A firm that rents out heavy-lift drones for firefighting and freight needs an under-slung rack of electrically released cargo hooks. Crews hang extinguishing canisters or slung freight from it and drop them singly, in groups or together. Different customers use it daily, with gloves, in smoke, dust and rain. A hook must stay shut if power or link fails, report whether it is shut, and open from a button beside it while the aircraft supplies power. A damaged hook should be exchangeable with hand tools.

The rack slides into the aircraft's dovetail mount: 86 mm engagement, 51 mm neck, 68 mm over the lips, 20 mm high, 30° flanks. The aircraft gives 24 V on an XT30 lead and CAN on a four-pole M8 lead. The rack also measures height above ground, has radio and mobile-network links, and has a USB-C service port.

The maker builds small-series aviation equipment, with its own machining, sheet, printing and assembly shops, and outside suppliers for castings, forgings, profiles, mouldings, springs, rubber and electronics.

| Need | Target or limit |
|---|---|
| Hooks | 6 |
| Load per hook | 80 kg, on anything from thin cord to 20 mm webbing |
| Load on the rack | 240 kg, three hooks full |
| Hook position | each movable 120 mm lengthwise, without tools, in steps of 15 mm or less |
| Release at full load | within 1 s |
| Length x width | 500 x 350 mm |
| Height | 260 mm with hooks shut, 290 mm while opening |
| Mass | 6.0 kg |
| Protection | IP54 |
| Temperature | -25 to 55 °C |
| Volume | 300 racks a year |
| Production cost | €3,500 |

The designer's answer:

**What the loads ask**

A full hook pulls 785 N. Three full hooks pull 2.35 kN, and the customer chooses which three and where they stand. The bad cases are therefore lopsided: three hooks at one end, or two on one side. A thin cord can also slide to the far end of a hook's bar. Each hook must hold there unpowered, yet let go under a small motor.

**Six hooks in half a metre**

A hook with its motor and housing is 83 mm wide. Hand latches on both sides bring a carriage to 130 mm. Six in one row need 780 mm, which is too long. Two rows of three fill 390 mm. With end caps and screws, a 500 mm rack leaves 482 mm of rail, so only 92 mm of travel against the 120 asked.

Three rails with two hooks each leave 400 - 260 = 140 mm on a 400 mm rail. At 112.5 mm pitch the rack is 317 mm wide over the buttons. The middle rail sits 30 mm higher.

**Carrying lopsided loads to one small mount**

The rails are 25 mm T-slot extrusions in 6063. Two cross trusses, 162 mm apart, hang them from a 10 mm top plate under the dovetail. A solid beam would be simpler but heavier. Each truss is two 4 mm laser-cut 7075 plates with a 20 mm gap, through which four of the six hook leads run down.

The plate's worst case has the far rail full with a hook at the end stop, and a middle hook full at the same end. One truss then pulls 2.5 kN and twists the plate with 200 N m. In a plate of 6 mm that would give:

- Bending at the outer mount screws: 2.5 kN x 44 mm / 600 mm³ = 183 MPa.
- Twist: 3 x 200 N m / (100 x 6² mm³) = 167 MPa.
- Together: about 340 MPa.

That would exceed the yield of 6061, at about 275 MPa, and leave 7075 a margin of only 1.5 at about 500 MPa. Rotorcraft rules (CS-27.865) ask 2.5 for slung cargo, so the plate is 7075 and 10 mm thick: 2.5 x 340 x (6/10)² = 306 MPa. Eight 5 mm dowels carry the cargo at the top blocks and middle saddles, where the M3 screws only clamp.

**Moving a hook with a gloved hand**

Clamp screws would need a tool or slip when badly tightened. I use a toothed strip under each rail, to the accessory-rail standard MIL-STD-1913, with slots every 10 mm. A shoe hangs on its 45° flanks. Two sprung levers each put a tooth 2.8 mm into a slot, and each tooth blocks one direction. Squeezing both paddles, at an estimated 4 to 7 N each, frees the carriage.

Strip and shoe are 6061 extrusions, in which the working faces, slots, pockets and holes are machined. That serves the cost aim. They are hard anodised and run dry.

**Holding 80 kg without power**

A servo on the jaw's own pivot would face 785 N x 41.5 mm = 33 N m, against a stall torque of 3.4 N m. Instead, a pawl stands as a strut between a roller in the jaw's tail and its own pivot. The thrust is 785 x 41.5 / 27.7 = 1.18 kN, and it goes into pins, never into the motor. The pawl's nose is an arc about a point 0.8 mm below its pivot, so load draws it in.

Jaw, pawl and roller are hardened 420 stainless. The jaw's 6 mm pin carries about 1.26 kN in double shear: 1260 / (2 x 28.3) = 22 MPa. Bending governs: at most 1260 x 19.5 / (4 x 21.2) = 290 MPa, and hardened 420 yields above 1,000 MPa. Frame and side plate hold its ends, and each piece has its two pivot bores reamed in one set-up.

**Letting go under load**

Draw-in alone needs 1.18 kN x 0.8 mm = 0.9 N m at the pawl. With dry friction I estimate 3.6 N m. On a 21.9 mm arm that is 164 N. A solenoid with that force over several millimetres would weigh far more than a 60 g servo.

A bronze eccentric of 5 mm throw needs 164 x 5 = 0.8 N m, or about 1.0 N m with friction. The servo is rated at 1.7 N m. At 400°/s its 170° stroke takes 0.43 s.

A torsion spring then throws the jaw open, and a hand shuts it. A urethane tube on a 4 mm pin catches the jaw. The roller and the cam's free end run in PTFE-lined dry bushes, which need no grease that could stiffen at -25 °C.

**Keeping weather from the electrics**

Jaw and pawl work in an open front chamber that drains through the jaw slot. The waterproof servo and hook board sit behind the milled 7075 frame. The servo's round boss passes it through an O-ring, and the leads pass through a slit grommet. Foam seals the rear shell. The switches and button are sealed bought parts.

The six hooks share two shell shapes, so each mould makes 1,800 shells a year in PC-ABS. The controller case is needed only 300 times, so it is printed in PA12 without tooling. Both choices serve the cost aim. The plastic also lets the antennas look out through the case floor.

**Where the controller and radar fit**

Hung below the rails, the controller would meet cargo. A 26 mm high case fits between the top plate and the middle rail, with 5.5 mm below it, and adds nothing to the height. The radar stands beyond the far rail's left end, clear of carriages, leads and jaws.

**Power and leads**

Each hook has one four-core lead with M8 plugs for 24 V, ground, arm and data. Its board makes 7.4 V for the servo only while that hook is armed or its button is pressed, so a restart or lost link leaves the hook locked. Peak draw is 5.5 A through a 7 A fuse and a 15 A inlet. The leads hang in loops long enough for the full travel.

**Assembly and exchange**

1. Each module is built on its frame: pins, servo and board, post, jaw, pawl, cam, side plate, then the shells.
2. Levers and springs are pinned into the shoes, and the modules are bolted in.
3. Rails, trusses and top plate are assembled with the controller.
4. Carriages slide on from the ends, followed by caps, radar, load placards and plugs.

To exchange a hook, unplug its lead and remove four M5 screws. The shoe stays on the rack.

**Check against the brief**

The model that follows still lacks the end buttons of the middle hooks, and they hold up its release.

| Target | Verdict |
|---|---|
| Six hooks | Met |
| Dovetail mount | Nominal sizes met: 86, 51, 68 and 20 mm, 30° flanks; the fit needs the buyer's tolerances |
| Report of a shut hook | To be tested; jaw and pawl each press a switch |
| Height sensing, links, service port | To be tested; radar, radio, 4G modem, CAN socket and USB-C port are provided |
| 80 kg per hook | To be proof-tested at 2.5 times that, with the load at the bar's end |
| Cord to 20 mm webbing | Webbing met: the bar's flat is 24.5 mm long. Thin cord to be tested, as it could enter the 1 mm gap beside the post |
| 240 kg on the rack | To be proof-tested at 2.5 times that in the lopsided cases, once the dovetail's side walls, 4.5 mm thick at the foot, are worked out for them |
| Hook travel and steps | Met: 140 mm with the neighbour at its end, in 10 mm steps. Gloved grip is to be tried, as touching carriages leave 20 mm between their paddles |
| Release within 1 s | To be tested; 0.43 s cam stroke plus the jaw's swing |
| Button beside each hook | Missed for the two middle hooks, whose buttons a gloved hand may not reach |
| Length x width | Met: 446 x 317 mm, radar and side buttons included; 54 mm of length are left for the end buttons |
| Height | Met: 239 mm shut, about 266 mm as a jaw swings |
| Mass | Missed: estimated 7.1 kg, against 6.0 kg. Can the buyer's aircraft carry the extra 1.1 kg? |
| IP54 | To be tested; the latch chamber is deliberately open |
| -25 to 55 °C | To be tested |
| 300 a year | Not shown: the shop's hours for 1,800 each of frames, jaws and shoes must be worked out |
| €3,500 | Not costed, which must be done before release; served by extrusions, laser-cut plates, shared shell moulds and the printed case |

These weak spots remain:

- Six separately latched hooks cost mass.
- The mount is not sized for six full hooks. A placard on the outer side of each outer rail limits each hook to 80 kg and all six together to 240 kg.
- Without 24 V, nothing opens a hook.
- A long, springy sling can fling the jaw hard enough to bottom its bumper. That energy must be calculated, and bumper and pin sized for it.
- The middle buttons face the far row across a 31 mm gap, so a gloved hand may need a carriage moved aside. Each middle hook must get a second button, at its end of the rail. Its bracket, its lead's way past the truss and a sealed entry into the controller, whose eight sockets are all taken, have to be worked out, and so has a circuit that opens the hook even without the link.

design.py (build123d, millimetres) builds the pieces and their assembly, and ends with product, the parts list, where each made piece names the folder of its shop programs. Its other words: bodies: what moves as one, the first standing still; joins: how the copies of a body hold; joints: a tree, each at 0 in the pose drawn; stops: copies that meet at the end of a range; followers: pushed along until they touch; springs: their two ends; cables: drawn only; order: each copy with the way it comes from, and how far; show: about six seconds of the product at work; stands: false if it is held, hung or bolted down; mounted: what a wall, door or bench holds; part_of: the larger machine; carries: the load of its use; yearly: how many are made in a year; spec: the ratings, loads, sizes and flows of such a product; drives: what moves each axis; tools: tool points with their payload; tolerances: datums, sizes and fits that matter, by piece. Part 1 of 3:

FILE: design.py
"""BYT-a rack of six electric cargo hooks for a heavy-lift drone."""
from functools import cache
from math import acos, asin, atan2, cos, degrees, dist, hypot, radians, sin, tan

from build123d import *


# ---- Fasteners
CAP_HEAD = {2: (3.8, 1.5), 3: (5.5, 2.5), 4: (7, 3), 5: (8.5, 4)}  # ISO 4762: head and key
CLEAR = {3: 3.4, 4: 4.3, 5: 5.3}
TAPPING_D, TAPPING_L, TAPPING_PILOT = 2.2, 6.5, 1.7
LEAD_IN, PIN_PRESS, PIN_SLIP = 0.3, 0.02, 0.03

# ---- Rails: 25 x 25 T-slot profile. Heights are those of the outer rails.
RAIL_L, RAIL_W, RAIL_Z, RAIL_R = 400, 25, 132, 1.5
RAIL_PITCH, MIDDLE_RISE = 112.5, 30
RAIL_TOP, RAIL_BOTTOM = RAIL_Z + RAIL_W / 2, RAIL_Z - RAIL_W / 2
SLOT_W, SLOT_LIP, RAIL_CORE, RAIL_TAP = 6.2, 10.5, 4.2, 14
T_SLOT = [(3.2, 4.3, 0.5), (7, 8.1, 0.5), (7, SLOT_LIP, 0.5), (SLOT_W / 2, SLOT_LIP), (SLOT_W / 2, 14)]
RAIL_VOID, RAIL_VOID_PITCH = 3, 19.4
CAP_T = 4

# ---- Notched strip: MIL-STD-1913 accessory rail, teeth down
STRIP_Z, NOTCH_W, NOTCH_DEPTH, NOTCH_PITCH = 110, 5.2, 3, 10
STRIP = [(7.85, STRIP_Z), (10.6, 112.75), (10.6, 113.3), (7.85, 116.05), (7.85, RAIL_BOTTOM)]
STRIP_SCREWS, STRIP_SEAT, STRIP_CBORE = range(-180, 181, 30), 116, 10
NUT_BAR, NUT_BAR_L = [(4, -4), (6.6, -1.4), (6.6, 0), (2.9, 0), (2.9, 1.5)], 390  # bears on the lips' roots all along the rail
STRIP_SECTION = STRIP + [(2.5, RAIL_BOTTOM), (2.5, 116.4, 1)]  # lightening groove

# ---- Trusses, saddles, top plate and dovetail
TRUSS_X, TRUSS_T, TRUSS_GAP = 81, 4, 20
PLATE_L, PLATE_W, PLATE_T, PLATE_Z = 190, 110, 10, 209
SADDLE_L, SADDLE_W, SADDLE_SEAT, SADDLE_TOP, SADDLE_FOOT = TRUSS_GAP + 2 * TRUSS_T, 32, 148.5, 159.5, 118.6
SADDLE_CHANNEL, LUG_Z, LUG_PITCH = 9, 154.5, 9.6
SADDLE_CHEEK = [(12.6, RAIL_TOP, 0.5), (12.6, 120.5), (13.6, 120.5), (15.5, SADDLE_FOOT), (SADDLE_W / 2, SADDLE_FOOT)]
OUTER_SADDLE = SADDLE_CHEEK + [(SADDLE_W / 2, RAIL_TOP), (12.5, SADDLE_SEAT), (12.5, 157.5), (10.5, SADDLE_TOP)]
MIDDLE_SADDLE = SADDLE_CHEEK + [(SADDLE_W / 2, SADDLE_TOP, 2)]  # its head between the plates
# Dowels carry the cargo from the middle saddles into the trusses, and from these into the top blocks; the M3 screws only clamp
DOWEL_D, DOWEL_L, DOWEL_SEAT, CROWN_DOWELS = 5, 26, 3.2, [(-11.2, 154), (11.2, 154)]
TRUSS = [(30, SADDLE_SEAT + MIDDLE_RISE, 20), (97, 163.5, 8), (97, SADDLE_SEAT, 2), (125, SADDLE_SEAT, 4.5),
         (125, 174.5, 10), (53, PLATE_Z)]
TRUSS_WINDOWS = [[(36.5, 181), (57.5, 182.5), (49.5, 199.5)], [(56.5, 200), (72.5, 190.5), (62.5, 183.5)],
                 [(77, 189.5), (93, 183.5), (84.5, 177.5)], [(71, 186), (61.5, 177.5), (80, 175.5)],
                 [(94, 178.5), (87, 171), (104, 168.5)]]
CABLE_WINDOW, CABLE_WINDOW_Z = (24, 12.5), 197.2
SPACERS = [(s * y, z) for s in (-1, 1) for y, z in ((57.5, 178), (76, 192.5), (83, 172.5), (108, 177.5))]
SPACER_D, SPACER_TAP = 6, 7
LEAD_D, CLIP_W, CLIP_T, CLIP_WALL, CLIP_REACH = 3.5, 10, 1, 1.2, 9.5  # leads and their clips
BLOCK_Y, BLOCK_L, BLOCK_H, BLOCK_PITCH, BLOCK_SCREW_Z, BLOCK_TAP = 29.5, 26, 12, 15, 202, 5
DOVETAIL_L, DOVETAIL_H, DOVETAIL_FLOOR, DOVETAIL_FLANK = 86, 20, 6.5, 30
DOVETAIL_GAP, DOVETAIL_NECK, DOVETAIL_W, DOVETAIL_LIP = 42, 51, 68, (12, 16.5)
DOVETAIL_LEAD = (9, 1)
DOVETAIL_SCREWS = [(i * x, j * y) for x, y in ((37, 10.5), (29, 15.5)) for i in (-1, 1) for j in (-1, 1)]
TOP_SCREWS = [(i * TRUSS_X, j * BLOCK_Y + k * BLOCK_PITCH / 2) for i in (-1, 1) for j in (-1, 1) for k in (-1, 1)]

# ---- Controller; heights from the underside of its case
CASE_W, CASE_L, CASE_Z, CASE_WALL, CASE_R = 74, 105, 180, 2.5, 2
LID_T, EAR_T, GASKET_T, GASKET_GAP = 2, 2.5, 1.5, 1
CASE_H = PLATE_Z - LID_T - GASKET_GAP - CASE_Z
CASE_SCREWS = [(x, y) for x in (-41.5, 41.5) for y in (-47, 47)]
INLET_X, INLET_Z, INLET, INLET_L = -1, 13.5, (10.2, 5.2), 10  # XT30
PORT_X, PORT_Z, PORT, PORT_L = -19.5, 12.5, (9, 3.4), 8  # USB-C behind the cover
PORT_RECESS, COVER_T, COVER_SQUEEZE, BOND = 1, 1.5, 0.35, 0.2
PORT_RECESS_H = 6.8  # takes the 12.35 x 6.5 overmould of a USB Type-C plug
SIDE_OUTLETS, REAR_OUTLETS, OUTLET_Z = (-6.5, 6.5), (-24, 24, -8, 8), 17  # M8 sockets: hooks; at the rear also radar and aircraft
SOCKET_FLANGE, PLUG_L, ELBOW_Z, ELBOW_L = 2, 32, 12.5, 22  # moulded M8 plugs of IEC 61076-2-104
BOARD_T, MAIN_BOARD, MAIN_Y, MAIN_Z = 1.6, (66, 82), 7, 6.5
MAIN_HOLES = [(x, y) for x in (-29, 29) for y in (-37, 37)]
# The antennas lie on the plastic floor ahead of the board, where they look down and out between rails and trusses
MODEM_AT, ANTENNA_X, ANTENNA_Y, ANTENNA_T = (0, 30), 18, -45, 1

# ---- Height radar: beyond the far rail's left end, where no carriage, lead or jaw enters its beam
RADAR, RADAR_X, RADAR_LENS, RADAR_PITCH = (22, RAIL_W, RAIL_W), -226, 16, 14
RADAR_PLATE_T, RADAR_BOLTS = 4, (-192, -178)

# ---- Carriages
OUTER_X, SHOE_L = 105, 130  # each carriage stands in a notch, and so it does at an end cap or against its neighbour
MIDDLE_XS = (-45, -45 + SHOE_L)
SHOE_Z, SHOE_TOP, KEEL_Z, KEEL_W, KEEL_END = 107.5, 119.3, 96, 22, 40.5
SPRING_GAP, LUG_W, FORK_W = 8.4, 14, 14.4
# Shoe and strip meet on their upper flanks and on the floor, which are milled; the faces left as extruded stand well clear.
FLANK_PLAY, FLOOR_PLAY, SIDE_PLAY, SLIDE_STOCK = 0.1, 0.2, 0.45, 0.3
SHOE_BODY = [(SPRING_GAP / 2, SHOE_Z), (SPRING_GAP / 2, KEEL_Z), (KEEL_W / 2, KEEL_Z), (KEEL_W / 2, SHOE_Z), (17.5, 114.7), (17.5, 116),
             (13.8, SHOE_TOP), (STRIP[0][0] + SIDE_PLAY, SHOE_TOP)]
SHOE_WAY = [(y + SIDE_PLAY, z + rise) for (y, z), rise in zip(STRIP[3::-1], [FLANK_PLAY - SIDE_PLAY] * 2 + [-FLOOR_PLAY] * 2)]
CROSS_XS, CROSS_Z, TONGUE_L, KEEL_R = (-35, -23, 23, 35), 102.5, 80, 2.6
LEVER_X, LEVER_Z, LEVER_R, FORK_FLOOR = 45.5, 102.5, 3, 3.6
# From the lever's pivot. Each tooth blocks one way with its leaning outer flank, on which thrust draws it in.
# It stands 2.8 deep in the notch, and clears the strip by 2 when squeezed.
TOOTH, TOOTH_TOP, TOOTH_LEAN, TOOTH_SLOT, TOOTH_SLOT_Z, ARM_END = (13, 15.5), 10.3, 1.6, (12, 18.2), 113.1, 14.8
PADDLE_TIP, PADDLE_T = (5.8, -28.5), 3.7
LEVER = [(-4.8, LEVER_R, LEVER_R), (PADDLE_TIP[0], -18.5, 6), PADDLE_TIP, (PADDLE_TIP[0] + PADDLE_T, PADDLE_TIP[1], 0.8),
         (PADDLE_TIP[0] + PADDLE_T, -17, 8), (4.4, -3, 1.5), (ARM_END, -3, 2.8), (TOOTH[1] + TOOTH_LEAN, SHOE_Z - LEVER_Z, 2),
         (TOOTH[1], TOOTH_TOP, 0.6), (TOOTH[0], TOOTH_TOP, 0.4), (TOOTH[0], SHOE_Z - LEVER_Z), (8.5, SHOE_Z - LEVER_Z), (6.5, LEVER_R, 1)]
LEVER_PINS, LEVER_EYE, LEVER_EYE_D, PIN_HEAD = [(0, 0), (11, 0)], (6, 0), 2.5, (5, 1)
LEVER_WIRE, LEVER_COIL_R, LEVER_PITCH, LEVER_TURNS = 1.2, 2.7, 1.3, 5
LEVER_LEG_ANGLES, LEVER_PRELOAD = (70, 2), 28  # 110 N mm shut: 4.3 N at the paddle

# ---- Hook module: x along the rail, z as above, depths from the rail's centre plane toward the button
BODY_W, BODY_BOTTOM, BODY_TOP, BODY_CORNER, FRAME_CORNER = 83, 24.5, 94, 10, 3
BODY_Z = (BODY_BOTTOM + BODY_TOP) / 2
FRAME_T, WEB_BACK, RIM_W = 11, 0.5, 3.5
FACE = FRAME_T / 2
FRONT, REAR = 1, -1
SHELL_START, SHELL_DEPTH = {FRONT: FACE, REAR: FACE + GASKET_GAP}, {FRONT: 43.5, REAR: 35.5}
WALL, DRAFT, EDGE, RECESS = 1.8, tan(radians(1)), 3, 2
SIDE_RECESS, UNDER_RECESS, RECESS_START, CORNER_BLOCK = (45, 73), 21, 9, 15
PANEL, PANEL_FLAT, PANEL_RAMP = {FRONT: SHELL_DEPTH[FRONT] - 0.3, REAR: SHELL_DEPTH[REAR] - RECESS}, 22, 4.5
HUMP_TOP, HUMP_HALF, HUMP_DEPTH = 107, 8.7, {FRONT: (40, 32.5), REAR: (29, 18.5)}
BUTTON_AT, BUTTON_THREAD = (23.5, BODY_Z), 14
SOCKET_AT, SOCKET_THREAD = (-22, 72), 8
CORD, GLAND_W, GLAND_H, SOCKET_SEAL, SCREW_SEAL = 1, 1.3, 0.75, 9, 5  # O-rings of button, sockets and lower shell screws
HIGH_SCREWS, LOW_SCREWS = [(-35, 86.5), (35, 86.5)], [(-30, 52), (30, 47)]
SCREW_SEAT, BOSS_D, SPIGOT_D, SPIGOT_L, INSERT_D, INSERT_L = 10, 10, 7.2, 1, 4, 5
HOOK_BOARD, HOOK_BOARD_Z, HOOK_TAP = (47, 32), 46, 5.5  # on the frame's back
HOOK_HOLES = [(-20, 10), (20, 10), (20, -10)]  # seen from behind

HOOK_HALF, HOOK_BACK, HOOK_FRONT, BAR_H, POST_X, TIP_X, TIP_T, TIP_GAP = 24.5, 8, 20, 10.3, 15.5, 23, 3.8, 1
HOOK_MID = (HOOK_BACK + HOOK_FRONT) / 2
# The pivot lies 17 beside the bar's heel and 22.7 above it, so a sling there tips the freed jaw 37 degrees and slides off
JAW_AT, ROLLER_AT, PAWL_AT, CAM_AT = (-27, 33), (-21, 60), (9, 53), (19, 73)
HEAD_BACK, JAW_OPEN, JAW_OVER, JAW_FILLET, TAIL_BACK = 11, 95, 1, 0.5, -27.3
THROAT_X, THROAT_R, THROAT_TOP, THROAT_EDGE, POST_EDGE = -14, 4, 28, 0.8, 1
FORK_ROOT = BAR_H + (TIP_X - JAW_AT[0]) * sin(radians(JAW_OVER))  # the jaw shuts past its seat, so that the pawl can drop in
JAW = [(-HOOK_HALF, 0, 4), (TIP_X, 0, 1), (TIP_X, BAR_H, 0.5), (THROAT_X, BAR_H, THROAT_R), (THROAT_X, 36, 20), (-17.5, 50, 10),
       (-16.5, 64, 4), (TAIL_BACK, 64, 2), (TAIL_BACK, 56, 2), (-25.5, 53, 3), (-25.5, 41, 3), (-33.5, 39, 5.5), (-33.5, 23.5, 1),
       (-HOOK_HALF, 23.5, 3)]
ROLLER_D, ROLLER_W, ROLLER_SLOT, ROLLER_FLOOR, ROLLER_PIN = 12, 6.6, 7, 53.3, 4
ROLLER_BUSH, CAM_BUSH = (ROLLER_PIN + 0.04, 5.5, 6), (6, 8, 4)  # dry bushes of ISO 3547: bore, seat, length
PAWL_T, PAWL_HUB, PAWL_ARM, PAWL_TAPER, PAWL_CROTCH, HORN = 7.5, 7, 28, 7, 9.5, (-13, 72, 3)
NOSE_PLAY, NOSE_DRAW, NOSE_DROP, NOSE_EDGE = 0.03, 0.8, 10, 2.5
POST_HEAD, POST_TOP, POST_KEY, POST_PLAY = 29, 48, 1, 0.04  # its head is clocked by a groove in the frame
POST = [(POST_X, 0, 0.5), (HOOK_HALF, 0, 2), (HOOK_HALF, 13, 1), (21.5, 18, 5.5), (21.5, 23, 5.5), (HOOK_HALF, 28, 2),
        (HOOK_HALF, POST_TOP, 2), (POST_X, POST_TOP, 2)]
POST_PIN, POST_SCREWS, PILLAR_AT, PILLAR_D = (20, 38.5), [(20, 33), (20, 44)], (-26, 75), 7
SIDE_AT, SIDE_T = 20.5, 4
SIDE_PLATE = [(-33, 27.2, 6), (-24, 27.2, 3), (-21, 29, 3), (25.5, 29, 4), (25.5, 79.5, 6), (-30.5, 79.5, 4.5), (-30.5, 70, 4), (-25.5, 63, 4),
              (-25.5, 46.2, 3), (-37, 49, 3.8), (-37, 41, 2.8), (-33, 37, 3)]
SIDE_WINDOWS = [[(-19, 33.5, 2), (14.5, 33.5, 2), (14.5, 46, 2), (3, 46, 2)], [(-21, 41, 2), (1, 53.5, 2), (-21, 66.5, 1.5)],
                [(-13.5, 75, 2), (-13.5, 67.5, 2), (4, 58, 2), (11, 64, 2), (11, 75, 2)],
                [(15.5, 51, 2), (21.5, 51, 2), (21.5, 65, 2), (15.5, 62, 2)]]
PIN_D, PIN_L, SMALL_PIN, BUSH_SEAT, BUSH_D, BUSH_PLAY, BUSH_PRESS = 6, 24, 3, 8, 10, 0.1, 0.02
BUSH_BORE = PIN_D + 0.04 + BUSH_PRESS  # pressing the bush in closes its bore by the interference
# A sling under load flings the freed jaw open; a polyether urethane tube of 95 Shore A on a dowel catches its heel
STOP_PIN, BUMPER_D, BUMPER_L, BUMPER_ON_JAW = 4, 8, 14, (-33.5, 26)
BUMPER_BORE = STOP_PIN - 0.2
GROMMET_AT, GROMMET_HOLE, PIERCED_R = (-10, 90), 9, 1.8  # the leads' plugs pass the hole, and the grommet is slit for the leads
PIERCED = {"jaw": (150, 1.2), "pawl": (270, 1.2), "button": (30, 1.6)}  # bearing and diameter of each lead in the grommet
CAM_BACK, CAM_HUB, CAM_LOBE, CAM_END, CAM_JOURNAL = 5, 9, (11.5, 17.5), 24, CAM_BUSH[0] - 0.04
CAM_THROW, CAM_TURN = 5, 170
CAM_R = CAM_HUB / 2 + CAM_THROW
SPLINE_TEETH, SPLINE_D, SPLINE_ROOT, SPLINE_L, CAM_BROACH, CAM_PILOT = 25, 5.9, 5.4, 3.5, 4, 5.2  # 25T servo spline
SERVO, SERVO_X, SERVO_TOP, SERVO_EARS, SERVO_EAR_T = (40, 20, 30), CAM_AT[0] - 10, 3, (54, 17), 2.5  # low-profile servo
SERVO_AT, SERVO_R, SERVO_BOSS, SERVO_CORD = (SERVO_X, CAM_AT[1]), 1.5, 13, 1.5
SERVO_FLOOR, SERVO_GLAND = SERVO_TOP + 0.1, (17, 1.05)  # only its boss passes the frame, through an O-ring in a closed gland
SERVO_HOLES, SERVO_TAP = [(SERVO_X + x, CAM_AT[1] + z) for x in (-24, 24) for z in (-5, 5)], 6.5
# Latch springs go on relaxed, with jaw and pawl; then each long leg is lifted over a low peg
WIRE, COIL_R, COIL_PITCH, COIL_TURNS, COIL_BACK, PEG_L, PEG_TOP = 0.9, 6.75, 1, 3, 6, 8, 7.7
JAW_LEG_ANGLES, JAW_LEGS, JAW_PRELOAD = (120, 365), (21, 10), JAW_OPEN + 35
PAWL_LEG_ANGLES, PAWL_ANCHOR_LEG, PAWL_PRELOAD, SPRING_HOOK, SPRING_BEND = (180, 80), 17, 75, 5, 1.8
SWITCH_T, SWITCH_END, SWITCH_HOLES = 5.3, 9.8, [(0.15, 6), (6.65, 6)]  # from the tip of the pressed plunger
JAW_SWITCH_AT, PAWL_SWITCH_AT, PLUNGER_TRAVEL = (TAIL_BACK, ROLLER_AT[1]), (HORN[0], 70), [-0.6, 0.8]
JAW_SWITCH_HOLES, PAWL_SWITCH_HOLES = ([(x - v, z + u) for u, v in SWITCH_HOLES] for x, z in (JAW_SWITCH_AT, PAWL_SWITCH_AT))


# ---- Sketch helpers

def outline(points):
    """A face through corners (u, v) or (u, v, radius)."""
    corners = []
    for before, here, after in zip(points[-1:] + points[:-1], points, points[1:] + points[:1]):
        p = Vector(*here[:2])
        if len(here) == 2:
            corners.append([p])
            continue
        a, b = (Vector(*before[:2]) - p).normalized(), (Vector(*after[:2]) - p).normalized()
        half, r = acos(a.dot(b)) / 2, here[2]
        corners.append([p + a * (r / tan(half)), p + (a + b).normalized() * (r / sin(half) - r), p + b * (r / tan(half))])
    edges = []
    for corner, following in zip(corners, corners[1:] + corners[:1]):
        if len(corner) == 3:
            edges.append(Edge.make_three_point_arc(*corner))
        edges.append(Edge.make_line(corner[-1], following[0]))
    face = Face(Wire(edges))
    return face if face.normal_at().Z > 0 else -face


def both_sides(half):
    return half + [(-p[0], *p[1:]) for p in reversed(half)]


def inset(points, by):
    """An anticlockwise polygon with every side moved inward."""
    moved = []
    for before, here, after in zip(points[-1:] + points[:-1], points, points[1:] + points[:1]):
        a, b = (Vector(p[1] - q[1], q[0] - p[0]).normalized() for p, q in ((before, here), (here, after)))
        corner = Vector(*here) + (a + b) * (by / (1 + a.dot(b)))
        moved.append((corner.X, corner.Y))
    return moved


def depth(d):
    """The upright plane of a module, d toward its front."""
    return Plane.XZ.offset(d)


def sections(side, *stations):
    return [depth(side * d) * outline(points) for d, points in stations]


def drafted(side, points, start, end):
    return sections(side, *[(d, inset(points, (d - FACE) * DRAFT)) for d in (start, end)])


def taper(side, at, d, start, end, grows=1):
    """A drafted boss or core pin of a shell, d across at start."""
    base = Plane((at[0], -side * start, at[1]), z_dir=(0, -side if end > start else side, 0))
    return Solid.make_cone(d / 2, d / 2 + grows * abs(end - start) * DRAFT, abs(end - start), base)


def rods(plane, points, d, length):
    """Cylinders that stand on a plane, or go into it if the length is negative."""
    way = plane.z_dir * (1 if length > 0 else -1)
    return [Solid.make_cylinder(d / 2, abs(length), Plane(plane.from_local_coords(p), z_dir=way)) for p in points]


def holes(plane, points, d, length):
    add(rods(plane, points, d, length), mode=Mode.SUBTRACT)


def box(u0, u1, v0, v1, r=None):
    return outline([(*p, r) if r else p for p in ((u0, v0), (u1, v0), (u1, v1), (u0, v1))])


def around(at, size, margin, r=None):
    u, v = size[0] / 2 + margin, size[1] / 2 + margin
    return box(at[0] - u, at[0] + u, at[1] - v, at[1] + v, r)


def polar(r, angle, about=(0, 0)):
    return about[0] + r * cos(radians(angle)), about[1] + r * sin(radians(angle))


def bearing(of, about):
    return degrees(atan2(of[1] - about[1], of[0] - about[0]))


def swung(p, angle, about):
    return polar(dist(p, about), bearing(p, about) + angle, about)


ORIGIN = [(0, 0)]
ON_BASE = (Align.CENTER, Align.CENTER, Align.MIN)


# ---- Frame

def rail_section():
    with BuildSketch() as section:
        RectangleRounded(RAIL_W, RAIL_W, RAIL_R)
        with PolarLocations(0, 4):
            add(outline(both_sides(T_SLOT)), mode=Mode.SUBTRACT)
        Circle(RAIL_CORE / 2, mode=Mode.SUBTRACT)
        with GridLocations(RAIL_VOID_PITCH, RAIL_VOID_PITCH, 2, 2):
            Circle(RAIL_VOID / 2, mode=Mode.SUBTRACT)
    return section.face()


def make_rail():
    with BuildPart() as rail:
        extrude(Plane.YZ * rail_section(), RAIL_L / 2, both=True)
        for end in (-1, 1):
            holes(Plane.YZ.offset(end * RAIL_L / 2), ORIGIN, 5, -end * RAIL_TAP)
    return rail.part


def make_notched_strip():
    with BuildPart() as strip:
        extrude(Plane.YZ * outline(both_sides(STRIP_SECTION)), RAIL_L / 2, both=True)
        with BuildSketch(Plane.XY.offset(STRIP_Z)):
            with GridLocations(NOTCH_PITCH, 0, RAIL_L // NOTCH_PITCH, 1):
                Rectangle(NOTCH_W, RAIL_W)
        extrude(amount=NOTCH_DEPTH, mode=Mode.SUBTRACT)
        screws = [(x, 0) for x in STRIP_SCREWS]
        holes(Plane.XY.offset(STRIP_Z), screws, CLEAR[5], RAIL_BOTTOM - STRIP_Z)
        holes(Plane.XY.offset(STRIP_Z), screws, STRIP_CBORE, STRIP_SEAT - STRIP_Z)
    return strip.part


def make_nut_bar():
    with BuildPart() as bar:
        extrude(Plane.YZ * outline(both_sides(NUT_BAR)), NUT_BAR_L / 2, both=True)
        holes(Plane.XY.offset(NUT_BAR[0][1]), [(x, 0) for x in STRIP_SCREWS], 5, RAIL_W)
    return bar.part


def make_end_cap():
    with BuildPart() as cap:
        with BuildSketch():
            half = RAIL_W / 2
            add(outline(both_sides([(7.5, -35, 1.5), (7.5, -21.5), (half, -21.5, RAIL_R), (half, half, RAIL_R), (3.5, half, 1.5),
                                    (3.5, 7, 2)])))
            add(box(-5.2, 5.2, -32.7, -22, 1), mode=Mode.SUBTRACT)  # strap loop
            Circle(CLEAR[5] / 2, mode=Mode.SUBTRACT)
        extrude(amount=CAP_T)
    return cap.part


def saddle(section, thread, dowels=()):
    with BuildPart() as piece:
        extrude(Plane.YZ * outline(both_sides(section)), SADDLE_L / 2, both=True)
        side = both_sides([(SADDLE_L / 2, SADDLE_FOOT, 4), (SADDLE_L / 2, SADDLE_SEAT), (TRUSS_GAP / 2, SADDLE_SEAT),
                           (TRUSS_GAP / 2, SADDLE_TOP), (SADDLE_CHANNEL / 2, SADDLE_TOP), (SADDLE_CHANNEL / 2, SADDLE_SEAT)])
        extrude(Plane.XZ * outline(side), SADDLE_W, both=True, mode=Mode.INTERSECT)
        holes(depth(SADDLE_W / 2), [(0, RAIL_Z)], CLEAR[5], -SADDLE_W)
        holes(Plane.XY.offset(RAIL_TOP), ORIGIN, CLEAR[5], SADDLE_SEAT - RAIL_TOP)
        holes(Plane.YZ.offset(TRUSS_GAP / 2), [(s * LUG_PITCH / 2, LUG_Z) for s in (-1, 1)], thread, -TRUSS_GAP)
        for dowel in dowels:
            holes(Plane.YZ.offset(TRUSS_GAP / 2), [dowel], DOWEL_D - PIN_PRESS, -TRUSS_GAP)
    return piece.part


def make_outer_saddle():
    return saddle(OUTER_SADDLE, 5)


def make_middle_saddle():
    return saddle(MIDDLE_SADDLE, 3, CROWN_DOWELS)


FOOT_HOLES = [(i * RAIL_PITCH + j * LUG_PITCH / 2, LUG_Z) for i in (-1, 1) for j in (-1, 1)]
CROWN_HOLES = [(j * LUG_PITCH / 2, LUG_Z + MIDDLE_RISE) for j in (-1, 1)]
BLOCK_HOLES = [(i * BLOCK_Y + j * BLOCK_PITCH / 2, BLOCK_SCREW_Z) for i in (-1, 1) for j in (-1, 1)]
BLOCK_DOWELS = [(i * BLOCK_Y, BLOCK_SCREW_Z) for i in (-1, 1)]
TRUSS_DOWELS = BLOCK_DOWELS + [(y, z + MIDDLE_RISE) for y, z in CROWN_DOWELS]


def make_truss_plate():
    with BuildPart() as truss:
        with BuildSketch():
            add(outline(both_sides(TRUSS)))
            for s in (-1, 1):
                add([outline([(s * y, z, 1) for y, z in window]) for window in TRUSS_WINDOWS], mode=Mode.SUBTRACT)
            with Locations((0, CABLE_WINDOW_Z)):
                RectangleRounded(*CABLE_WINDOW, 1, mode=Mode.SUBTRACT)
        extrude(amount=TRUSS_T)
        holes(Plane.XY, SPACERS + BLOCK_HOLES + CROWN_HOLES, CLEAR[3], TRUSS_T)
        holes(Plane.XY, FOOT_HOLES, CLEAR[5], TRUSS_T)
        holes(Plane.XY.offset(TRUSS_T), TRUSS_DOWELS, DOWEL_D + PIN_SLIP, -DOWEL_SEAT)  # in the inner face
    return truss.part


def make_truss_spacer():
    with BuildPart() as spacer:
        Cylinder(SPACER_D / 2, TRUSS_GAP)
        chamfer(spacer.edges().filter_by(GeomType.CIRCLE), LEAD_IN)
        for end in (-1, 1):
            holes(Plane.XY.offset(end * TRUSS_GAP / 2), ORIGIN, 3, -end * SPACER_TAP)
    return spacer.part


def make_top_block():
    """Hangs from its origin, between two truss plates"""
    with BuildPart() as block:
        Box(TRUSS_GAP, BLOCK_L, BLOCK_H, align=(Align.CENTER, Align.CENTER, Align.MAX))
        ys = (-BLOCK_PITCH / 2, BLOCK_PITCH / 2)
        holes(Plane.XY, [(0, y) for y in ys], 5, -BLOCK_H)
        for end in (-1, 1):
            holes(Plane.YZ.offset(end * TRUSS_GAP / 2), [(y, BLOCK_SCREW_Z - PLATE_Z) for y in ys], 3, -end * BLOCK_TAP)
        holes(Plane.YZ.offset(TRUSS_GAP / 2), [(0, BLOCK_SCREW_Z - PLATE_Z)], DOWEL_D - PIN_PRESS, -TRUSS_GAP)
    return block.part


def make_top_plate():
    with BuildPart() as plate:
        with BuildSketch():
            RectangleRounded(PLATE_L, PLATE_W, 3)
            RectangleRounded(36, 36, 8, mode=Mode.SUBTRACT)  # lightening window under the dovetail
        extrude(amount=PLATE_T)
        holes(Plane.XY, TOP_SCREWS, CLEAR[5], PLATE_T)
        holes(Plane.XY, DOVETAIL_SCREWS, 5, PLATE_T)
        holes(Plane.XY, CASE_SCREWS, 3, PLATE_T)
    return plate.part


FLANK = tan(radians(DOVETAIL_FLANK))
DOVETAIL = [(DOVETAIL_NECK / 2, 0), (DOVETAIL_NECK / 2, DOVETAIL_LIP[0] - FLANK * (DOVETAIL_W - DOVETAIL_NECK) / 2),
            (DOVETAIL_W / 2, DOVETAIL_LIP[0]), (DOVETAIL_W / 2, DOVETAIL_LIP[1]),
            (DOVETAIL_W / 2 - (DOVETAIL_H - DOVETAIL_LIP[1]) / FLANK, DOVETAIL_H), (DOVETAIL_GAP / 2, DOVETAIL_H),
            (DOVETAIL_GAP / 2, DOVETAIL_FLOOR, 1)]


def make_dovetail():
    with BuildPart() as mount:
        x, y = DOVETAIL_L / 2, DOVETAIL_W / 2
        extrude(Plane.YZ * outline(both_sides(DOVETAIL)), x, both=True)
        for s in (-1, 1):  # lead-in of the lips
            run, rise = DOVETAIL_LEAD
            lead = outline([(x - 2 * run, s * (y + rise)), (x, s * (y - rise)), (x, s * (y + rise))])
            extrude(lead, DOVETAIL_H, mode=Mode.SUBTRACT)
        holes(Plane.XY, DOVETAIL_SCREWS, CLEAR[5], DOVETAIL_FLOOR)
    return mount.part


# ---- Controller

def case_plan(shrink=0):
    return box(-CASE_W / 2 + shrink, CASE_W / 2 - shrink, -CASE_L / 2 + shrink, CASE_L / 2 - shrink, CASE_R)


def case_ears():
    return [box(x - 6 + 2 * (x < 0), x + 4 + 2 * (x < 0), y - 3.5, y + 3.5, 1) for x, y in CASE_SCREWS]


def cover_outline():
    h = PORT_RECESS_H / 2
    return outline([(PORT_X + x, PORT_Z + z, 0.5) for x, z in ((-7, -h), (7, -h), (9, -1), (9, 1), (7, h), (-7, h))])


MAIN_BOSSES = [(x, MAIN_Y + y) for x, y in MAIN_HOLES]


def make_control_case():
    with BuildPart() as case:
        extrude(case_plan(), CASE_H)
        chamfer(case.edges().group_by(Axis.Z)[0], 1)
        extrude([Plane.XY.offset(CASE_H) * ear for ear in case_ears()], -EAR_T)
        add(rods(Plane.XY.offset(CASE_H), CASE_SCREWS, 6.4, GASKET_GAP))  # these limit the gasket's squeeze
        holes(Plane.XY.offset(CASE_H - EAR_T), CASE_SCREWS, CLEAR[3], EAR_T + GASKET_GAP)
        extrude(Plane.XY.offset(CASE_WALL) * case_plan(CASE_WALL), CASE_H, mode=Mode.SUBTRACT)
        add(rods(Plane.XY.offset(MAIN_Z), MAIN_BOSSES, 5.5, CASE_WALL - MAIN_Z))
        holes(Plane.XY.offset(MAIN_Z), MAIN_BOSSES, TAPPING_PILOT, -5.4)
        front = depth(CASE_L / 2)
        extrude(front * box(INLET_X - 7.5, INLET_X + 7.5, INLET_Z - 4.3, INLET_Z + 4.3, 1), -PORT_RECESS, mode=Mode.SUBTRACT)
        extrude(front * cover_outline(), -PORT_RECESS, mode=Mode.SUBTRACT)
        inlet, seat = (INLET_X, INLET_Z), PORT_RECESS + INLET_L
        extrude(front.offset(-CASE_WALL) * around(inlet, INLET, 1.7), -INLET_L)  # sleeve with a shoulder behind the inlet
        for at, size, margin, deep in ((inlet, INLET, BOND, seat), (inlet, INLET, -1, seat + CASE_WALL), ((PORT_X, PORT_Z), PORT, BOND, CASE_WALL)):
            extrude(front * around(at, size, margin), -deep, mode=Mode.SUBTRACT)
        holes(Plane.YZ.offset(CASE_W / 2), [(y, OUTLET_Z) for y in SIDE_OUTLETS], SOCKET_THREAD + 0.3, -CASE_W)
        holes(depth(-CASE_L / 2), [(x, OUTLET_Z) for x in REAR_OUTLETS], SOCKET_THREAD + 0.3, CASE_WALL)
    return case.part


def make_control_lid():
    with BuildPart() as lid:
        with BuildSketch():
            add([case_plan(), *case_ears()])
        extrude(amount=LID_T)
        with BuildSketch():  # locating lip
            add(case_plan(CASE_WALL + 0.3))
            add(case_plan(CASE_WALL + 1.8), mode=Mode.SUBTRACT)
        extrude(amount=-3)
        holes(Plane.XY, CASE_SCREWS, CLEAR[3], LID_T)
    return lid.part


def make_case_gasket():
    with BuildPart() as gasket:
        with BuildSketch():
            add(case_plan())
            add(case_plan(CASE_WALL), mode=Mode.SUBTRACT)
        extrude(amount=GASKET_T)
    return gasket.part


def make_port_cover():
    with BuildPart() as cover:
        with BuildSketch():
            add(cover_outline())
            offset(amount=COVER_SQUEEZE)  # squeezed into its recess; it stands out far enough for a fingernail
        extrude(amount=COVER_T)
    return cover.part


RADAR_SCREWS = [(RADAR_X, RAIL_Z + s * RADAR_PITCH / 2) for s in (-1, 1)]


def make_radar_plate():
    with BuildPart() as plate:
        extrude(box(RADAR_X - RADAR[0] / 2, RADAR_BOLTS[-1] + 7, RAIL_BOTTOM + RAIL_R, RAIL_TOP - RAIL_R, 3), RADAR_PLATE_T)
        holes(Plane.XY, [(x, RAIL_Z) for x in RADAR_BOLTS], CLEAR[5], RADAR_PLATE_T)
        holes(Plane.XY, RADAR_SCREWS, CLEAR[3], RADAR_PLATE_T)
    return plate.part


def board(size, screws):
    with BuildPart() as laminate:
        Box(*size, BOARD_T, align=ON_BASE)
        holes(Plane.XY, screws, 2.7, BOARD_T)
    return laminate.part


def make_main_board():
    return board(MAIN_BOARD, MAIN_HOLES)


def make_hook_board():
    return board(HOOK_BOARD, HOOK_HOLES)


# ---- Carriages

def tongue_seat():
    return around((0, 0), (TONGUE_L + 2 * KEEL_R, FRAME_T + 0.2), 0, KEEL_R)


def make_shoe():
    half, underside = SHOE_L / 2, Plane.XY.offset(SHOE_Z)
    with BuildPart() as shoe:
        extrude(Plane.YZ * outline(both_sides(SHOE_BODY + SHOE_WAY)), half, both=True)
        extrude(underside * tongue_seat(), KEEL_Z - SHOE_Z, mode=Mode.SUBTRACT)
        arch = both_sides([(HUMP_HALF + 1 + SHOE_Z - BODY_TOP, BODY_TOP), (HUMP_HALF + 1, SHOE_Z, 5.3)])
        extrude(Plane.XZ * outline(arch), KEEL_W, both=True, mode=Mode.SUBTRACT)
        for s in (-1, 1):
            beyond = [(LEVER_X - 0.7, KEEL_Z - 1), (half, KEEL_Z - 1), (half, SHOE_Z), (LEVER_X + LEVER_R, SHOE_Z),
                      (LEVER_X + LEVER_R, LEVER_Z - 0.8, LEVER_R)]
            extrude(Plane.XZ * outline([(s * p[0], *p[1:]) for p in beyond]), KEEL_W, both=True, mode=Mode.SUBTRACT)
            for t in (-1, 1):  # room for the lever's fork
                relief = [(s * KEEL_END, t * LUG_W / 2, KEEL_R), (s * half, t * LUG_W / 2), (s * half, t * KEEL_W), (s * KEEL_END, t * KEEL_W)]
                extrude(underside * outline(relief), KEEL_Z - SHOE_Z, mode=Mode.SUBTRACT)
            slot = box(s * (LEVER_X + TOOTH_SLOT[0]), s * (LEVER_X + TOOTH_SLOT[1]), KEEL_Z, TOOTH_SLOT_Z)
            extrude(Plane.XZ * slot, KEEL_W, both=True, mode=Mode.SUBTRACT)
        screws = [(x, CROSS_Z) for x in CROSS_XS]
        holes(Plane.XZ, screws, CLEAR[5], KEEL_W / 2)
        holes(Plane.XZ, screws, 5, -KEEL_W / 2)
        holes(depth(KEEL_W / 2), [(-LEVER_X, LEVER_Z), (LEVER_X, LEVER_Z)], SMALL_PIN + 0.1, -KEEL_W)
    return shoe.part


def make_lever():
    with BuildPart() as lever:
        extrude(Plane.XZ * outline(LEVER), KEEL_W / 2, both=True)
        extrude(Plane.XZ * box(-10, FORK_FLOOR, PADDLE_TIP[1], 10), FORK_W / 2, both=True, mode=Mode.SUBTRACT)
        for s in (-1, 1):
            y, z = KEEL_W / 2, PADDLE_TIP[1]
            extrude(Plane.YZ * outline([(s * (y - 3), z), (s * y, z), (s * y, z + 3)]), TOOTH[0], mode=Mode.SUBTRACT)
        holes(depth(KEEL_W / 2), LEVER_PINS, SMALL_PIN - PIN_PRESS, -KEEL_W)
        holes(depth(KEEL_W / 2), [LEVER_EYE], LEVER_EYE_D, -KEEL_W)
    return lever.part


def wrap(turns, angles):
    return turns + abs(angles[1] - angles[0]) / 360


def spring_path(radius, pitch, turns, angles, legs, hooked=False):
    """A torsion spring's centre line round z: leg, coil and leg, which leave it at the two angles. A hooked end is bent along z."""
    coil = Edge.make_helix(pitch, pitch * wrap(turns, angles), radius, lefthand=angles[1] < angles[0]).rotate(Axis.Z, angles[0])
    first, last = (Vector((coil % end).X, (coil % end).Y).normalized() for end in (0, 1))
    corner, z = coil @ 1 + last * legs[1], Vector(0, 0, 1)
    path = [Edge.make_line(coil @ 0 - first * legs[0], coil @ 0), coil]
    if not hooked:
        return path + [Edge.make_line(coil @ 1, corner)]
    a, b = corner - last * SPRING_BEND, corner + z * SPRING_BEND
    return path + [Edge.make_line(coil @ 1, a), Edge.make_tangent_arc(a, last, b), Edge.make_line(b, corner + z * SPRING_HOOK)]


def wound(edges, wire):
    with BuildPart() as spring:
        path = Wire([part for edge in edges
                     for part in ([edge.trim(k / 12, (k + 1) / 12) for k in range(12)] if edge.geom_type == GeomType.BSPLINE else [edge])])
        with BuildSketch(Plane(edges[0] @ 0, z_dir=edges[0] % 0)):
            Circle(wire / 2)
        sweep(path=path)
    return spring.part


def leg_to(wall, angle):
    """The leg whose tip meets a wall that far from the pivot, when it leaves the coil at that angle to the wall's normal."""
    return round((wall - (LEVER_COIL_R + LEVER_WIRE / 2) * cos(radians(angle))) / sin(radians(angle)), 1)


LEVER_LEGS = leg_to(SHOE_Z - LEVER_Z, 90 - LEVER_LEG_ANGLES[0]), leg_to(FORK_FLOOR, LEVER_LEG_ANGLES[1])
LEVER_SPRING = LEVER_COIL_R, LEVER_PITCH, LEVER_TURNS, LEVER_LEG_ANGLES, LEVER_LEGS


def make_lever_spring():
    return wound(spring_path(*LEVER_SPRING), LEVER_WIRE)


# ---- Hook module

def body_outline(top_corner=BODY_CORNER):
    x = BODY_W / 2
    return both_sides([(x - BODY_CORNER, BODY_BOTTOM), (x, BODY_BOTTOM + BODY_CORNER), (x, BODY_TOP - top_corner),
                       (x - top_corner, BODY_TOP)])


def recessed_outline():
    x, (low, high) = BODY_W / 2, SIDE_RECESS
    corners = body_outline()
    return both_sides([(UNDER_RECESS - 1.5, BODY_BOTTOM + 1.5), (UNDER_RECESS, BODY_BOTTOM), *corners[:2], (x, low),
                       (x - RECESS, low + RECESS), (x - RECESS, high - RECESS), (x, high), *corners[2:4]])


def hump(side, wall):
    """The gable that covers the frame's tongue, or with a wall the room in it."""
    foot, (base, top) = BODY_TOP - 6, HUMP_DEPTH[side]
    section = inset(both_sides([(HUMP_HALF + HUMP_TOP - foot, foot), (HUMP_HALF, HUMP_TOP)]), wall)
    lean = Vector(0, -side * (HUMP_TOP - BODY_TOP), base - top).normalized()
    with BuildPart() as gable:
        loft(drafted(side, section, SHELL_START[side] - wall, 2 * base), ruled=True)
        split(bisect_by=Plane((0, -side * base, BODY_TOP), z_dir=lean).offset(-wall), keep=Keep.BOTTOM)
        if not wall:
            chamfer(gable.faces().sort_by(Axis((0, 0, 0), lean))[-1].edges().sort_by(Axis.Z)[1:], 1.3)
        split(bisect_by=Plane((0, -side * (SHELL_DEPTH[side] - EDGE - wall), 0), z_dir=(0, -side, 0)), keep=Keep.BOTTOM)
    return gable.part


@cache
def shell_skin(side):
    start, end, x = SHELL_START[side], SHELL_DEPTH[side], BODY_W / 2
    lean = (end - EDGE - FACE) * DRAFT
    with BuildPart() as skin:
        if side == FRONT:
            loft(drafted(side, body_outline(FRAME_CORNER), start, CORNER_BLOCK), ruled=True)
        loft(drafted(side, body_outline(), CORNER_BLOCK if side == FRONT else start, end - EDGE)
             + sections(side, (end, inset(body_outline(), lean + EDGE))), ruled=True)
        add(hump(side, 0))
        panel = inset(body_outline(), 2 * EDGE)
        loft(sections(side, (end, panel), (end - RECESS, inset(panel, RECESS))), ruled=True, mode=Mode.SUBTRACT)
        low, high = SIDE_RECESS
        grooves = [([(x - RECESS, low + RECESS), (x + 9, low - 9), (x + 9, high + 9), (x - RECESS, high - RECESS)]),
                   ([(RECESS - x, high - RECESS), (-x - 9, high + 9), (-x - 9, low - 9), (RECESS - x, low + RECESS)]),
                   both_sides([(UNDER_RECESS + 9, BODY_BOTTOM - 9), (UNDER_RECESS - 1.5, BODY_BOTTOM + 1.5)])]
        for groove, (u, v) in zip(grooves, ((1, 0), (-1, 0), (0, -1))):
            steps = ((RECESS_START - 1, RECESS + 1), (RECESS_START + RECESS, 0), (end, (RECESS_START + RECESS - end) * DRAFT))
            loft(sections(side, *[(d, [(p + u * out, q + v * out) for p, q in groove]) for d, out in steps]), ruled=True,
                 mode=Mode.SUBTRACT)
        if side == FRONT:
            crown = both_sides([(PANEL_FLAT + PANEL_RAMP, end - RECESS), (PANEL_FLAT, PANEL[side])])  # falls away at top and bottom
            extrude(Plane.YZ * outline([(-d, BODY_Z + z) for z, d in crown]), x - 1.5 * EDGE, both=True)
            tab = both_sides([(14, 81), (16.5, 89)])
            loft(sections(side, (end - RECESS, tab), (end - 0.6, inset(tab, 0.3))), ruled=True)
            hood = [(0.1 - x, low - 1), (4 - x, low - 1), (4 - x, low + 6.9), (0.1 - x, low + 3)]  # over the jaw's opening
            loft(drafted(side, hood, start, SIDE_AT + 2.5), ruled=True)
        else:
            # At the foot of each corner groove the boss is whole, so that 3.2 of plastic stand round the hole
            add([taper(side, at, BOSS_D, start, SCREW_SEAT, -1) for at in HIGH_SCREWS])
            add([taper(side, at, 7, SCREW_SEAT, end) for at in HIGH_SCREWS + LOW_SCREWS], mode=Mode.SUBTRACT)
    return skin.part


@cache
def shell_room(side):
    """The hollow of a shell, less its bosses"""
    floor = SHELL_DEPTH[side] - RECESS - WALL
    with BuildPart() as room:
        loft(drafted(side, inset(recessed_outline(), WALL), SHELL_START[side] - WALL, floor), ruled=True)
        add(hump(side, WALL))
        if side == FRONT:
            flat = [(x, BODY_Z + z) for x, z in ((32, -PANEL_FLAT), (34, 2 - PANEL_FLAT), (34, PANEL_FLAT - 2), (32, PANEL_FLAT))]
            loft(sections(side, (floor, inset(body_outline(), 7)), (PANEL[side] - WALL, both_sides(flat))), ruled=True)
            add([taper(side, at, SPIGOT_D + 0.6, 0, PANEL[side]) for at in HIGH_SCREWS], mode=Mode.SUBTRACT)
        else:
            add([taper(side, at, BOSS_D, 0, floor) for at in HIGH_SCREWS], mode=Mode.SUBTRACT)
            add([taper(side, at, BOSS_D, -WEB_BACK, floor) for at in LOW_SCREWS], mode=Mode.SUBTRACT)
    return room.part


def boss_ribs(reach):
    """Tie the lower bosses to the side walls"""
    return [[(x0, z - 0.5), (x1, z - 0.5), (x1, z + 0.5), (x0, z + 0.5)]
            for (x0, x1), (_, z) in zip(((-38.1, -reach), (reach, 38.1)), LOW_SCREWS)]


def make_front_shell():
    panel = PANEL[FRONT]
    with BuildPart() as shell:
        add(shell_skin(FRONT))
        add(shell_room(FRONT), mode=Mode.SUBTRACT)
        add([taper(FRONT, at, SPIGOT_D, FACE - SPIGOT_L, panel - WALL) for at in LOW_SCREWS])
        for rib in boss_ribs(33):
            loft(sections(FRONT, (FACE + 1, rib), (panel - WALL, inset(rib, -0.35))), ruled=True)
        for at in HIGH_SCREWS + LOW_SCREWS:
            floor = FACE + INSERT_L - SPIGOT_L * (at in LOW_SCREWS)
            holes(Plane.XZ, [at], INSERT_D, floor)
            add(taper(FRONT, at, INSERT_D - 0.2, floor, panel - WALL - EDGE * (at in HIGH_SCREWS), -0.6), mode=Mode.SUBTRACT)
        slot = [(-45, 20), (HOOK_HALF + 1, 20), (HOOK_HALF + 1, 33), (-25, 40), (-35, 46.5), (-45, 46.5)]
        loft(drafted(FRONT, slot, FACE - 1, SIDE_AT + 0.5), ruled=True, mode=Mode.SUBTRACT)
        holes(depth(panel), [BUTTON_AT], BUTTON_THREAD + 0.2, -WALL)
    return shell.part


@cache
def make_rear_shell():
    panel = PANEL[REAR]
    with BuildPart() as shell:
        add(shell_skin(REAR))
        add(shell_room(REAR), mode=Mode.SUBTRACT)
        add([taper(REAR, at, BOSS_D, -WEB_BACK, SHELL_START[REAR]) for at in LOW_SCREWS])  # these limit the gasket's squeeze
        add(rods(depth(WEB_BACK), LOW_SCREWS, SPIGOT_D, SPIGOT_L))
        with BuildSketch(depth(-SHELL_START[REAR])):  # and so do these, under the upper screws
            with Locations(HIGH_SCREWS):
                Circle(BOSS_D / 2)
            add(outline(inset(body_outline(), GASKET_GAP * DRAFT)), mode=Mode.SUBTRACT)
            for x, z in HIGH_SCREWS:
                SlotCenterPoint(polar(1, 45 if x > 0 else 135, (x, z)), (x, z), 5.4)
        extrude(amount=GASKET_GAP)
        for rib in boss_ribs(34.6):
            loft(sections(REAR, (SHELL_START[REAR] + 1, rib), (panel - WALL, inset(rib, -0.3))), ruled=True)
        add([taper(REAR, at, CLEAR[3], SCREW_SEAT, -FACE) for at in HIGH_SCREWS + LOW_SCREWS], mode=Mode.SUBTRACT)
        holes(depth(-panel), [SOCKET_AT], SOCKET_THREAD + 0.2, WALL)
    return shell.part


def make_shell_gasket():
    rim = make_rear_shell().faces().filter_by(Plane.XZ).filter_by_position(Axis.Y, FACE, FACE + GASKET_T).sort_by(SortBy.AREA)[-1]
    with BuildPart() as gasket:
        extrude(depth(-SHELL_START[REAR]).to_local_coords(rim), GASKET_T, dir=(0, 0, 1))
    return gasket.part


# The pad lies on a ray from the pawl's pivot that touches the cam's hub; the nose is aimed at the roller.
PAD_ANGLE = bearing(CAM_AT, PAWL_AT) - degrees(asin(CAM_HUB / 2 / dist(CAM_AT, PAWL_AT)))
ARM_ANGLE, NOSE_ANGLE = PAD_ANGLE + PAWL_TAPER, bearing(ROLLER_AT, PAWL_AT)
NOSE_CENTRE = polar(NOSE_DRAW, NOSE_ANGLE + 90, PAWL_AT)
NOSE_R = dist(ROLLER_AT, NOSE_CENTRE) - ROLLER_D / 2 - NOSE_PLAY
PAWL_LIFT = 26
STOP_AT = swung(polar(BUMPER_D / 2, 180, BUMPER_ON_JAW), -JAW_OPEN, JAW_AT)

PAWL_LEG_SLANT = radians(ARM_ANGLE + 90 - PAWL_LEG_ANGLES[1])
PAWL_LEGS = PAWL_ANCHOR_LEG, round((PAWL_HUB + WIRE / 2 + COIL_R * cos(PAWL_LEG_SLANT)) / sin(PAWL_LEG_SLANT), 2)
JAW_SPRING = COIL_R, COIL_PITCH, COIL_TURNS, JAW_LEG_ANGLES, JAW_LEGS
PAWL_SPRING = COIL_R, COIL_PITCH, COIL_TURNS, PAWL_LEG_ANGLES, PAWL_LEGS, True


def beside_leg(pivot, angle, along, outward):
    """A place beside the leg that leaves a latch spring's coil at the angle; along counts anticlockwise."""
    return polar(along, angle + 90, polar(COIL_R + WIRE / 2 + outward, angle, pivot))

PEGS = [beside_leg(JAW_AT, JAW_LEG_ANGLES[0], 2 - JAW_LEGS[0], SMALL_PIN / 2),
        beside_leg(PAWL_AT, PAWL_LEG_ANGLES[0], PAWL_LEGS[0] - 2, SMALL_PIN / 2)]
HOOK_BOSSES = [(-u, HOOK_BOARD_Z + v) for u, v in HOOK_HOLES]
FRAME_R, THIN_WEB, SERVO_ROOM = 2.7, 3.5, (SERVO[0] + 0.6, SERVO[1] + 2.4)
THIN_FIELDS = [[(-15.5, 28.5), (-3.5, 28.5), (-3.5, 42), (3, 42), (3, 58.5), (-11.5, 58.5), (-11.5, 47.5), (-15.5, 43.5)],
               [(4, 28.5), (13.5, 28.5), (13.5, 38.5), (4, 38.5)], [(24.5, 53), (37.5, 53), (37.5, 60.3), (24.5, 60.3)],
               [(-2, 87.5), (21, 87.5), (6.5, 102.5), (-2, 102.5)]]


def servo_room():
    return around(SERVO_AT, SERVO_ROOM, 0, FRAME_R)


def post_groove():
    return box(POST_X - POST_PLAY / 2, HOOK_HALF + POST_PLAY / 2, BODY_BOTTOM - 2 * FRAME_R, POST_TOP + FRAME_R, FRAME_R)


def make_centre_frame():
    back, x = depth(-FACE), BODY_W / 2 - RIM_W
    left, right, low, high = SERVO_X - SERVO_ROOM[0] / 2, SERVO_X + SERVO_ROOM[0] / 2, CAM_AT[1] - 9, CAM_AT[1] + 9
    with BuildPart() as frame:
        edge = body_outline(FRAME_CORNER)[:3] + [(TONGUE_L / 2, BODY_TOP - 1, 5.3), (TONGUE_L / 2, SHOE_Z - 0.1, 1)]
        extrude(back * outline(both_sides(edge)), FRAME_T)
        floor, gable = [(*p, FRAME_R) for p in inset(body_outline(), RIM_W)[:2]], [(20, 90.5, 2), (7.2, 103.5, FRAME_R)]
        pocket = floor + [(x, low, FRAME_R), (right, low, 2), (right, 90.5, FRAME_R), *gable]
        pocket += both_sides(floor + [(x, 82.6, FRAME_R), (30.5, 82.6, 2), (30.5, 90.5, FRAME_R), *gable])[7:]
        with BuildSketch(back):
            add(outline(pocket))
            add(box(SERVO_X - SERVO_EARS[0] / 2, left, low, high, 2), mode=Mode.SUBTRACT)  # seat of the servo's ear
            with Locations(HOOK_BOSSES):
                Circle(2.5, mode=Mode.SUBTRACT)
        extrude(amount=FACE + WEB_BACK, mode=Mode.SUBTRACT)
        extrude([back * outline([(*p, FRAME_R) for p in field]) for field in THIN_FIELDS], FACE + THIN_WEB, mode=Mode.SUBTRACT)
        extrude(back * servo_room(), FACE + SERVO_FLOOR, mode=Mode.SUBTRACT)
        holes(depth(SERVO_FLOOR), [CAM_AT], *SERVO_GLAND)
        holes(back, SERVO_HOLES, 3, SERVO_TAP)
        holes(back, HOOK_BOSSES, 2, HOOK_TAP)
        for points, d in (([JAW_AT, PAWL_AT], PIN_D - PIN_PRESS), ([POST_PIN, *PEGS], SMALL_PIN - PIN_PRESS),
                          ([STOP_AT], STOP_PIN - PIN_PRESS), (POST_SCREWS + [PILLAR_AT], 4), (JAW_SWITCH_HOLES, 2),
                          (HIGH_SCREWS + LOW_SCREWS, CLEAR[3]), ([(u, CROSS_Z) for u in CROSS_XS], CLEAR[5]),
                          ([GROMMET_AT], GROMMET_HOLE), ([CAM_AT], SERVO_BOSS + 0.2)):
            holes(back, points, d, FRAME_T)
        holes(depth(FACE), LOW_SCREWS, SPIGOT_D + 0.2, -SPIGOT_L)  # pilots of the shells
        holes(depth(WEB_BACK), LOW_SCREWS, SPIGOT_D + 0.2, SPIGOT_L + GLAND_H)
        extrude(depth(FACE) * post_groove(), -POST_KEY, mode=Mode.SUBTRACT)
    return frame.part


def throat(grown=0):
    return box(THROAT_X - grown, 2 * TIP_X, BAR_H - grown, THROAT_TOP + grown, THROAT_R + grown)


def spring_room():
    """In the jaw's back; the tip of the spring's short leg presses on its wall"""
    tip, lean = beside_leg(JAW_AT, JAW_LEG_ANGLES[1], JAW_LEGS[1], 0), JAW_LEG_ANGLES[1] + 93
    return outline([(-40, 26), (-33, 18), (*polar(-16, lean, tip), 5), (*polar(3, lean, tip), 3), (-30, 50), (-40, 50)])


def make_jaw():
    with BuildPart() as jaw:
        extrude(depth(HOOK_BACK) * outline(JAW), HOOK_FRONT - HOOK_BACK)
        room = Solid.extrude(depth(HOOK_BACK) * spring_room(), (0, HOOK_BACK - HEAD_BACK, 0))
        add(room.fillet(JAW_FILLET, room.edges().group_by(Axis.Y)[0]), mode=Mode.SUBTRACT)
        for face, inward in ((HOOK_BACK, THROAT_EDGE), (HOOK_FRONT, -THROAT_EDGE)):  # chamfers where the sling lies
            loft([depth(face) * throat(THROAT_EDGE), depth(face + inward) * throat()], ruled=True, mode=Mode.SUBTRACT)
        for s in (-1, 1):  # the tongue that enters the post
            cheek = box(POST_X - TIP_GAP, HOOK_HALF, s * TIP_T / 2 - HOOK_MID, s * BAR_H - HOOK_MID, JAW_FILLET)
            extrude(cheek, BAR_H, mode=Mode.SUBTRACT)
        slot = box(-HOOK_MID - ROLLER_SLOT / 2, ROLLER_SLOT / 2 - HOOK_MID, ROLLER_FLOOR, BODY_TOP, JAW_FILLET)  # for the roller
        extrude(Plane.YZ * slot, BODY_W, both=True, mode=Mode.SUBTRACT)
        holes(depth(HOOK_BACK), [JAW_AT], BUSH_SEAT, HOOK_FRONT)
        holes(depth(HOOK_BACK), [ROLLER_AT], ROLLER_PIN - PIN_PRESS, HOOK_FRONT)
    return jaw.part


def make_roller():
    """Rolls off the pawl's nose on a dry bush, so that nothing slides under the latch force"""
    with BuildPart() as roller:
        Cylinder(ROLLER_D / 2, ROLLER_W, align=ON_BASE)
        holes(Plane.XY, ORIGIN, ROLLER_BUSH[1], ROLLER_W)
        chamfer(roller.edges().filter_by(GeomType.CIRCLE), 0.2)
    return roller.part


def make_post():
    seat = FACE - POST_KEY
    with BuildPart() as post:
        extrude(depth(seat) * outline(POST), SIDE_AT - seat)
        leg = box(0, BODY_W, -1, POST_HEAD)
        extrude(depth(HOOK_BACK) * leg, -HOOK_BACK, mode=Mode.SUBTRACT)
        extrude(depth(HOOK_FRONT) * leg, FACE, mode=Mode.SUBTRACT)
        for face, inward in ((HOOK_BACK, POST_EDGE), (HOOK_FRONT, -POST_EDGE)):  # chamfers of the foot
            extrude(outline([(HOOK_HALF - POST_EDGE, -face), (HOOK_HALF, -face), (HOOK_HALF, -face - inward)]), 18, mode=Mode.SUBTRACT)
        extrude(depth(HOOK_MID) * box(0, BODY_W, -1, FORK_ROOT), TIP_T / 2 + 0.35, both=True, mode=Mode.SUBTRACT)
        holes(depth(seat), POST_SCREWS, CLEAR[4], SIDE_AT)
        holes(depth(seat), [POST_PIN], SMALL_PIN + 0.1, SIDE_AT)
    return post.part


def pawl_outline():
    x, top, wide = HORN
    chin, brow = (polar(NOSE_R, angle, NOSE_CENTRE) for angle in (NOSE_ANGLE + NOSE_DROP, degrees(acos((x - NOSE_CENTRE[0]) / NOSE_R))))
    throat_angle = bearing(JAW_AT, PAWL_AT) % 360 + PAWL_LIFT  # lifted, its underside follows the roller's path
    belly, heel = polar(PAWL_HUB, throat_angle, PAWL_AT), polar(PAWL_HUB, ARM_ANGLE - 90, PAWL_AT)
    toe, tip, crotch = polar(PAWL_ARM, ARM_ANGLE, heel), polar(PAWL_ARM, PAD_ANGLE, PAWL_AT), polar(PAWL_CROTCH, PAD_ANGLE, PAWL_AT)
    nape = (x + wide, brow[1])
    with BuildSketch() as shape:
        with BuildLine():
            RadiusArc(chin, brow, NOSE_R)
            Polyline(brow, (x, top), (x + wide, top), nape, polar(-5, 0, crotch), crotch, tip, toe, heel)
            RadiusArc(heel, belly, PAWL_HUB)
            TangentArc(belly, chin, tangent=polar(1, throat_angle - 90))
        make_face()
        for corner, r in ((chin, NOSE_EDGE), (brow, 3), (nape, 3), (crotch, 3), (tip, 1), (toe, 1), ((x, top), 0.5), ((x + wide, top), 1)):
            fillet(shape.vertices().sort_by_distance(corner)[0], r)
    return shape.face()


def make_pawl():
    """A strut between the roller and its own pivot. The nose is an arc about a point just under that pivot, so the load draws it in;
    its horn presses the switch"""
    with BuildPart() as pawl:
        extrude(depth(HEAD_BACK) * pawl_outline(), PAWL_T, dir=(0, -1, 0))
        holes(depth(HEAD_BACK), [PAWL_AT], BUSH_SEAT, PAWL_T)
    return pawl.part


def spline_points(play=0):
    return [polar((SPLINE_ROOT if k % 2 else SPLINE_D) / 2 + play, k * 180 / SPLINE_TEETH) for k in range(2 * SPLINE_TEETH)]


def make_cam():
    """An eccentric between the servo's spline and a journal in the side plate. 80 kg at the far end of the bar put 1180 N on the
    roller and 3.6 N m on the pawl; without any lubricant the cam then asks 1.0 N m of the servo"""
    start, end = (d - CAM_BACK for d in CAM_LOBE)
    with BuildPart() as cam:
        Cylinder(CAM_HUB / 2, start, align=ON_BASE)
        add(rods(Plane.XY.offset(start), [(0, CAM_THROW)], 2 * CAM_R, end - start))
        Cylinder(CAM_JOURNAL / 2, CAM_END - CAM_BACK, align=ON_BASE)
        chamfer(cam.edges().sort_by(Axis.Z)[-1], 0.2)
        holes(Plane.XY, ORIGIN, CLEAR[3], CAM_END)
        holes(Plane.XY, ORIGIN, SPLINE_ROOT, CAM_PILOT)
        extrude(outline(spline_points(0.03)), CAM_BROACH, mode=Mode.SUBTRACT)
    return cam.part


BUSH_SHOULDER, BUSH_L = HEAD_BACK - FACE - BUSH_PLAY, SIDE_AT - FACE - 2 * BUSH_PLAY


def make_bush():
    """Pressed into the jaw or pawl up to its shoulder; the thick end is the spring's arbor"""
    with BuildPart() as bush:
        Cylinder(BUSH_D / 2, BUSH_SHOULDER, align=ON_BASE)
        Cylinder((BUSH_SEAT + BUSH_PRESS) / 2, BUSH_L, align=ON_BASE)
        chamfer(bush.edges().sort_by(Axis.Z)[-1], LEAD_IN)
        holes(Plane.XY, ORIGIN, BUSH_BORE, BUSH_L)
    return bush.part
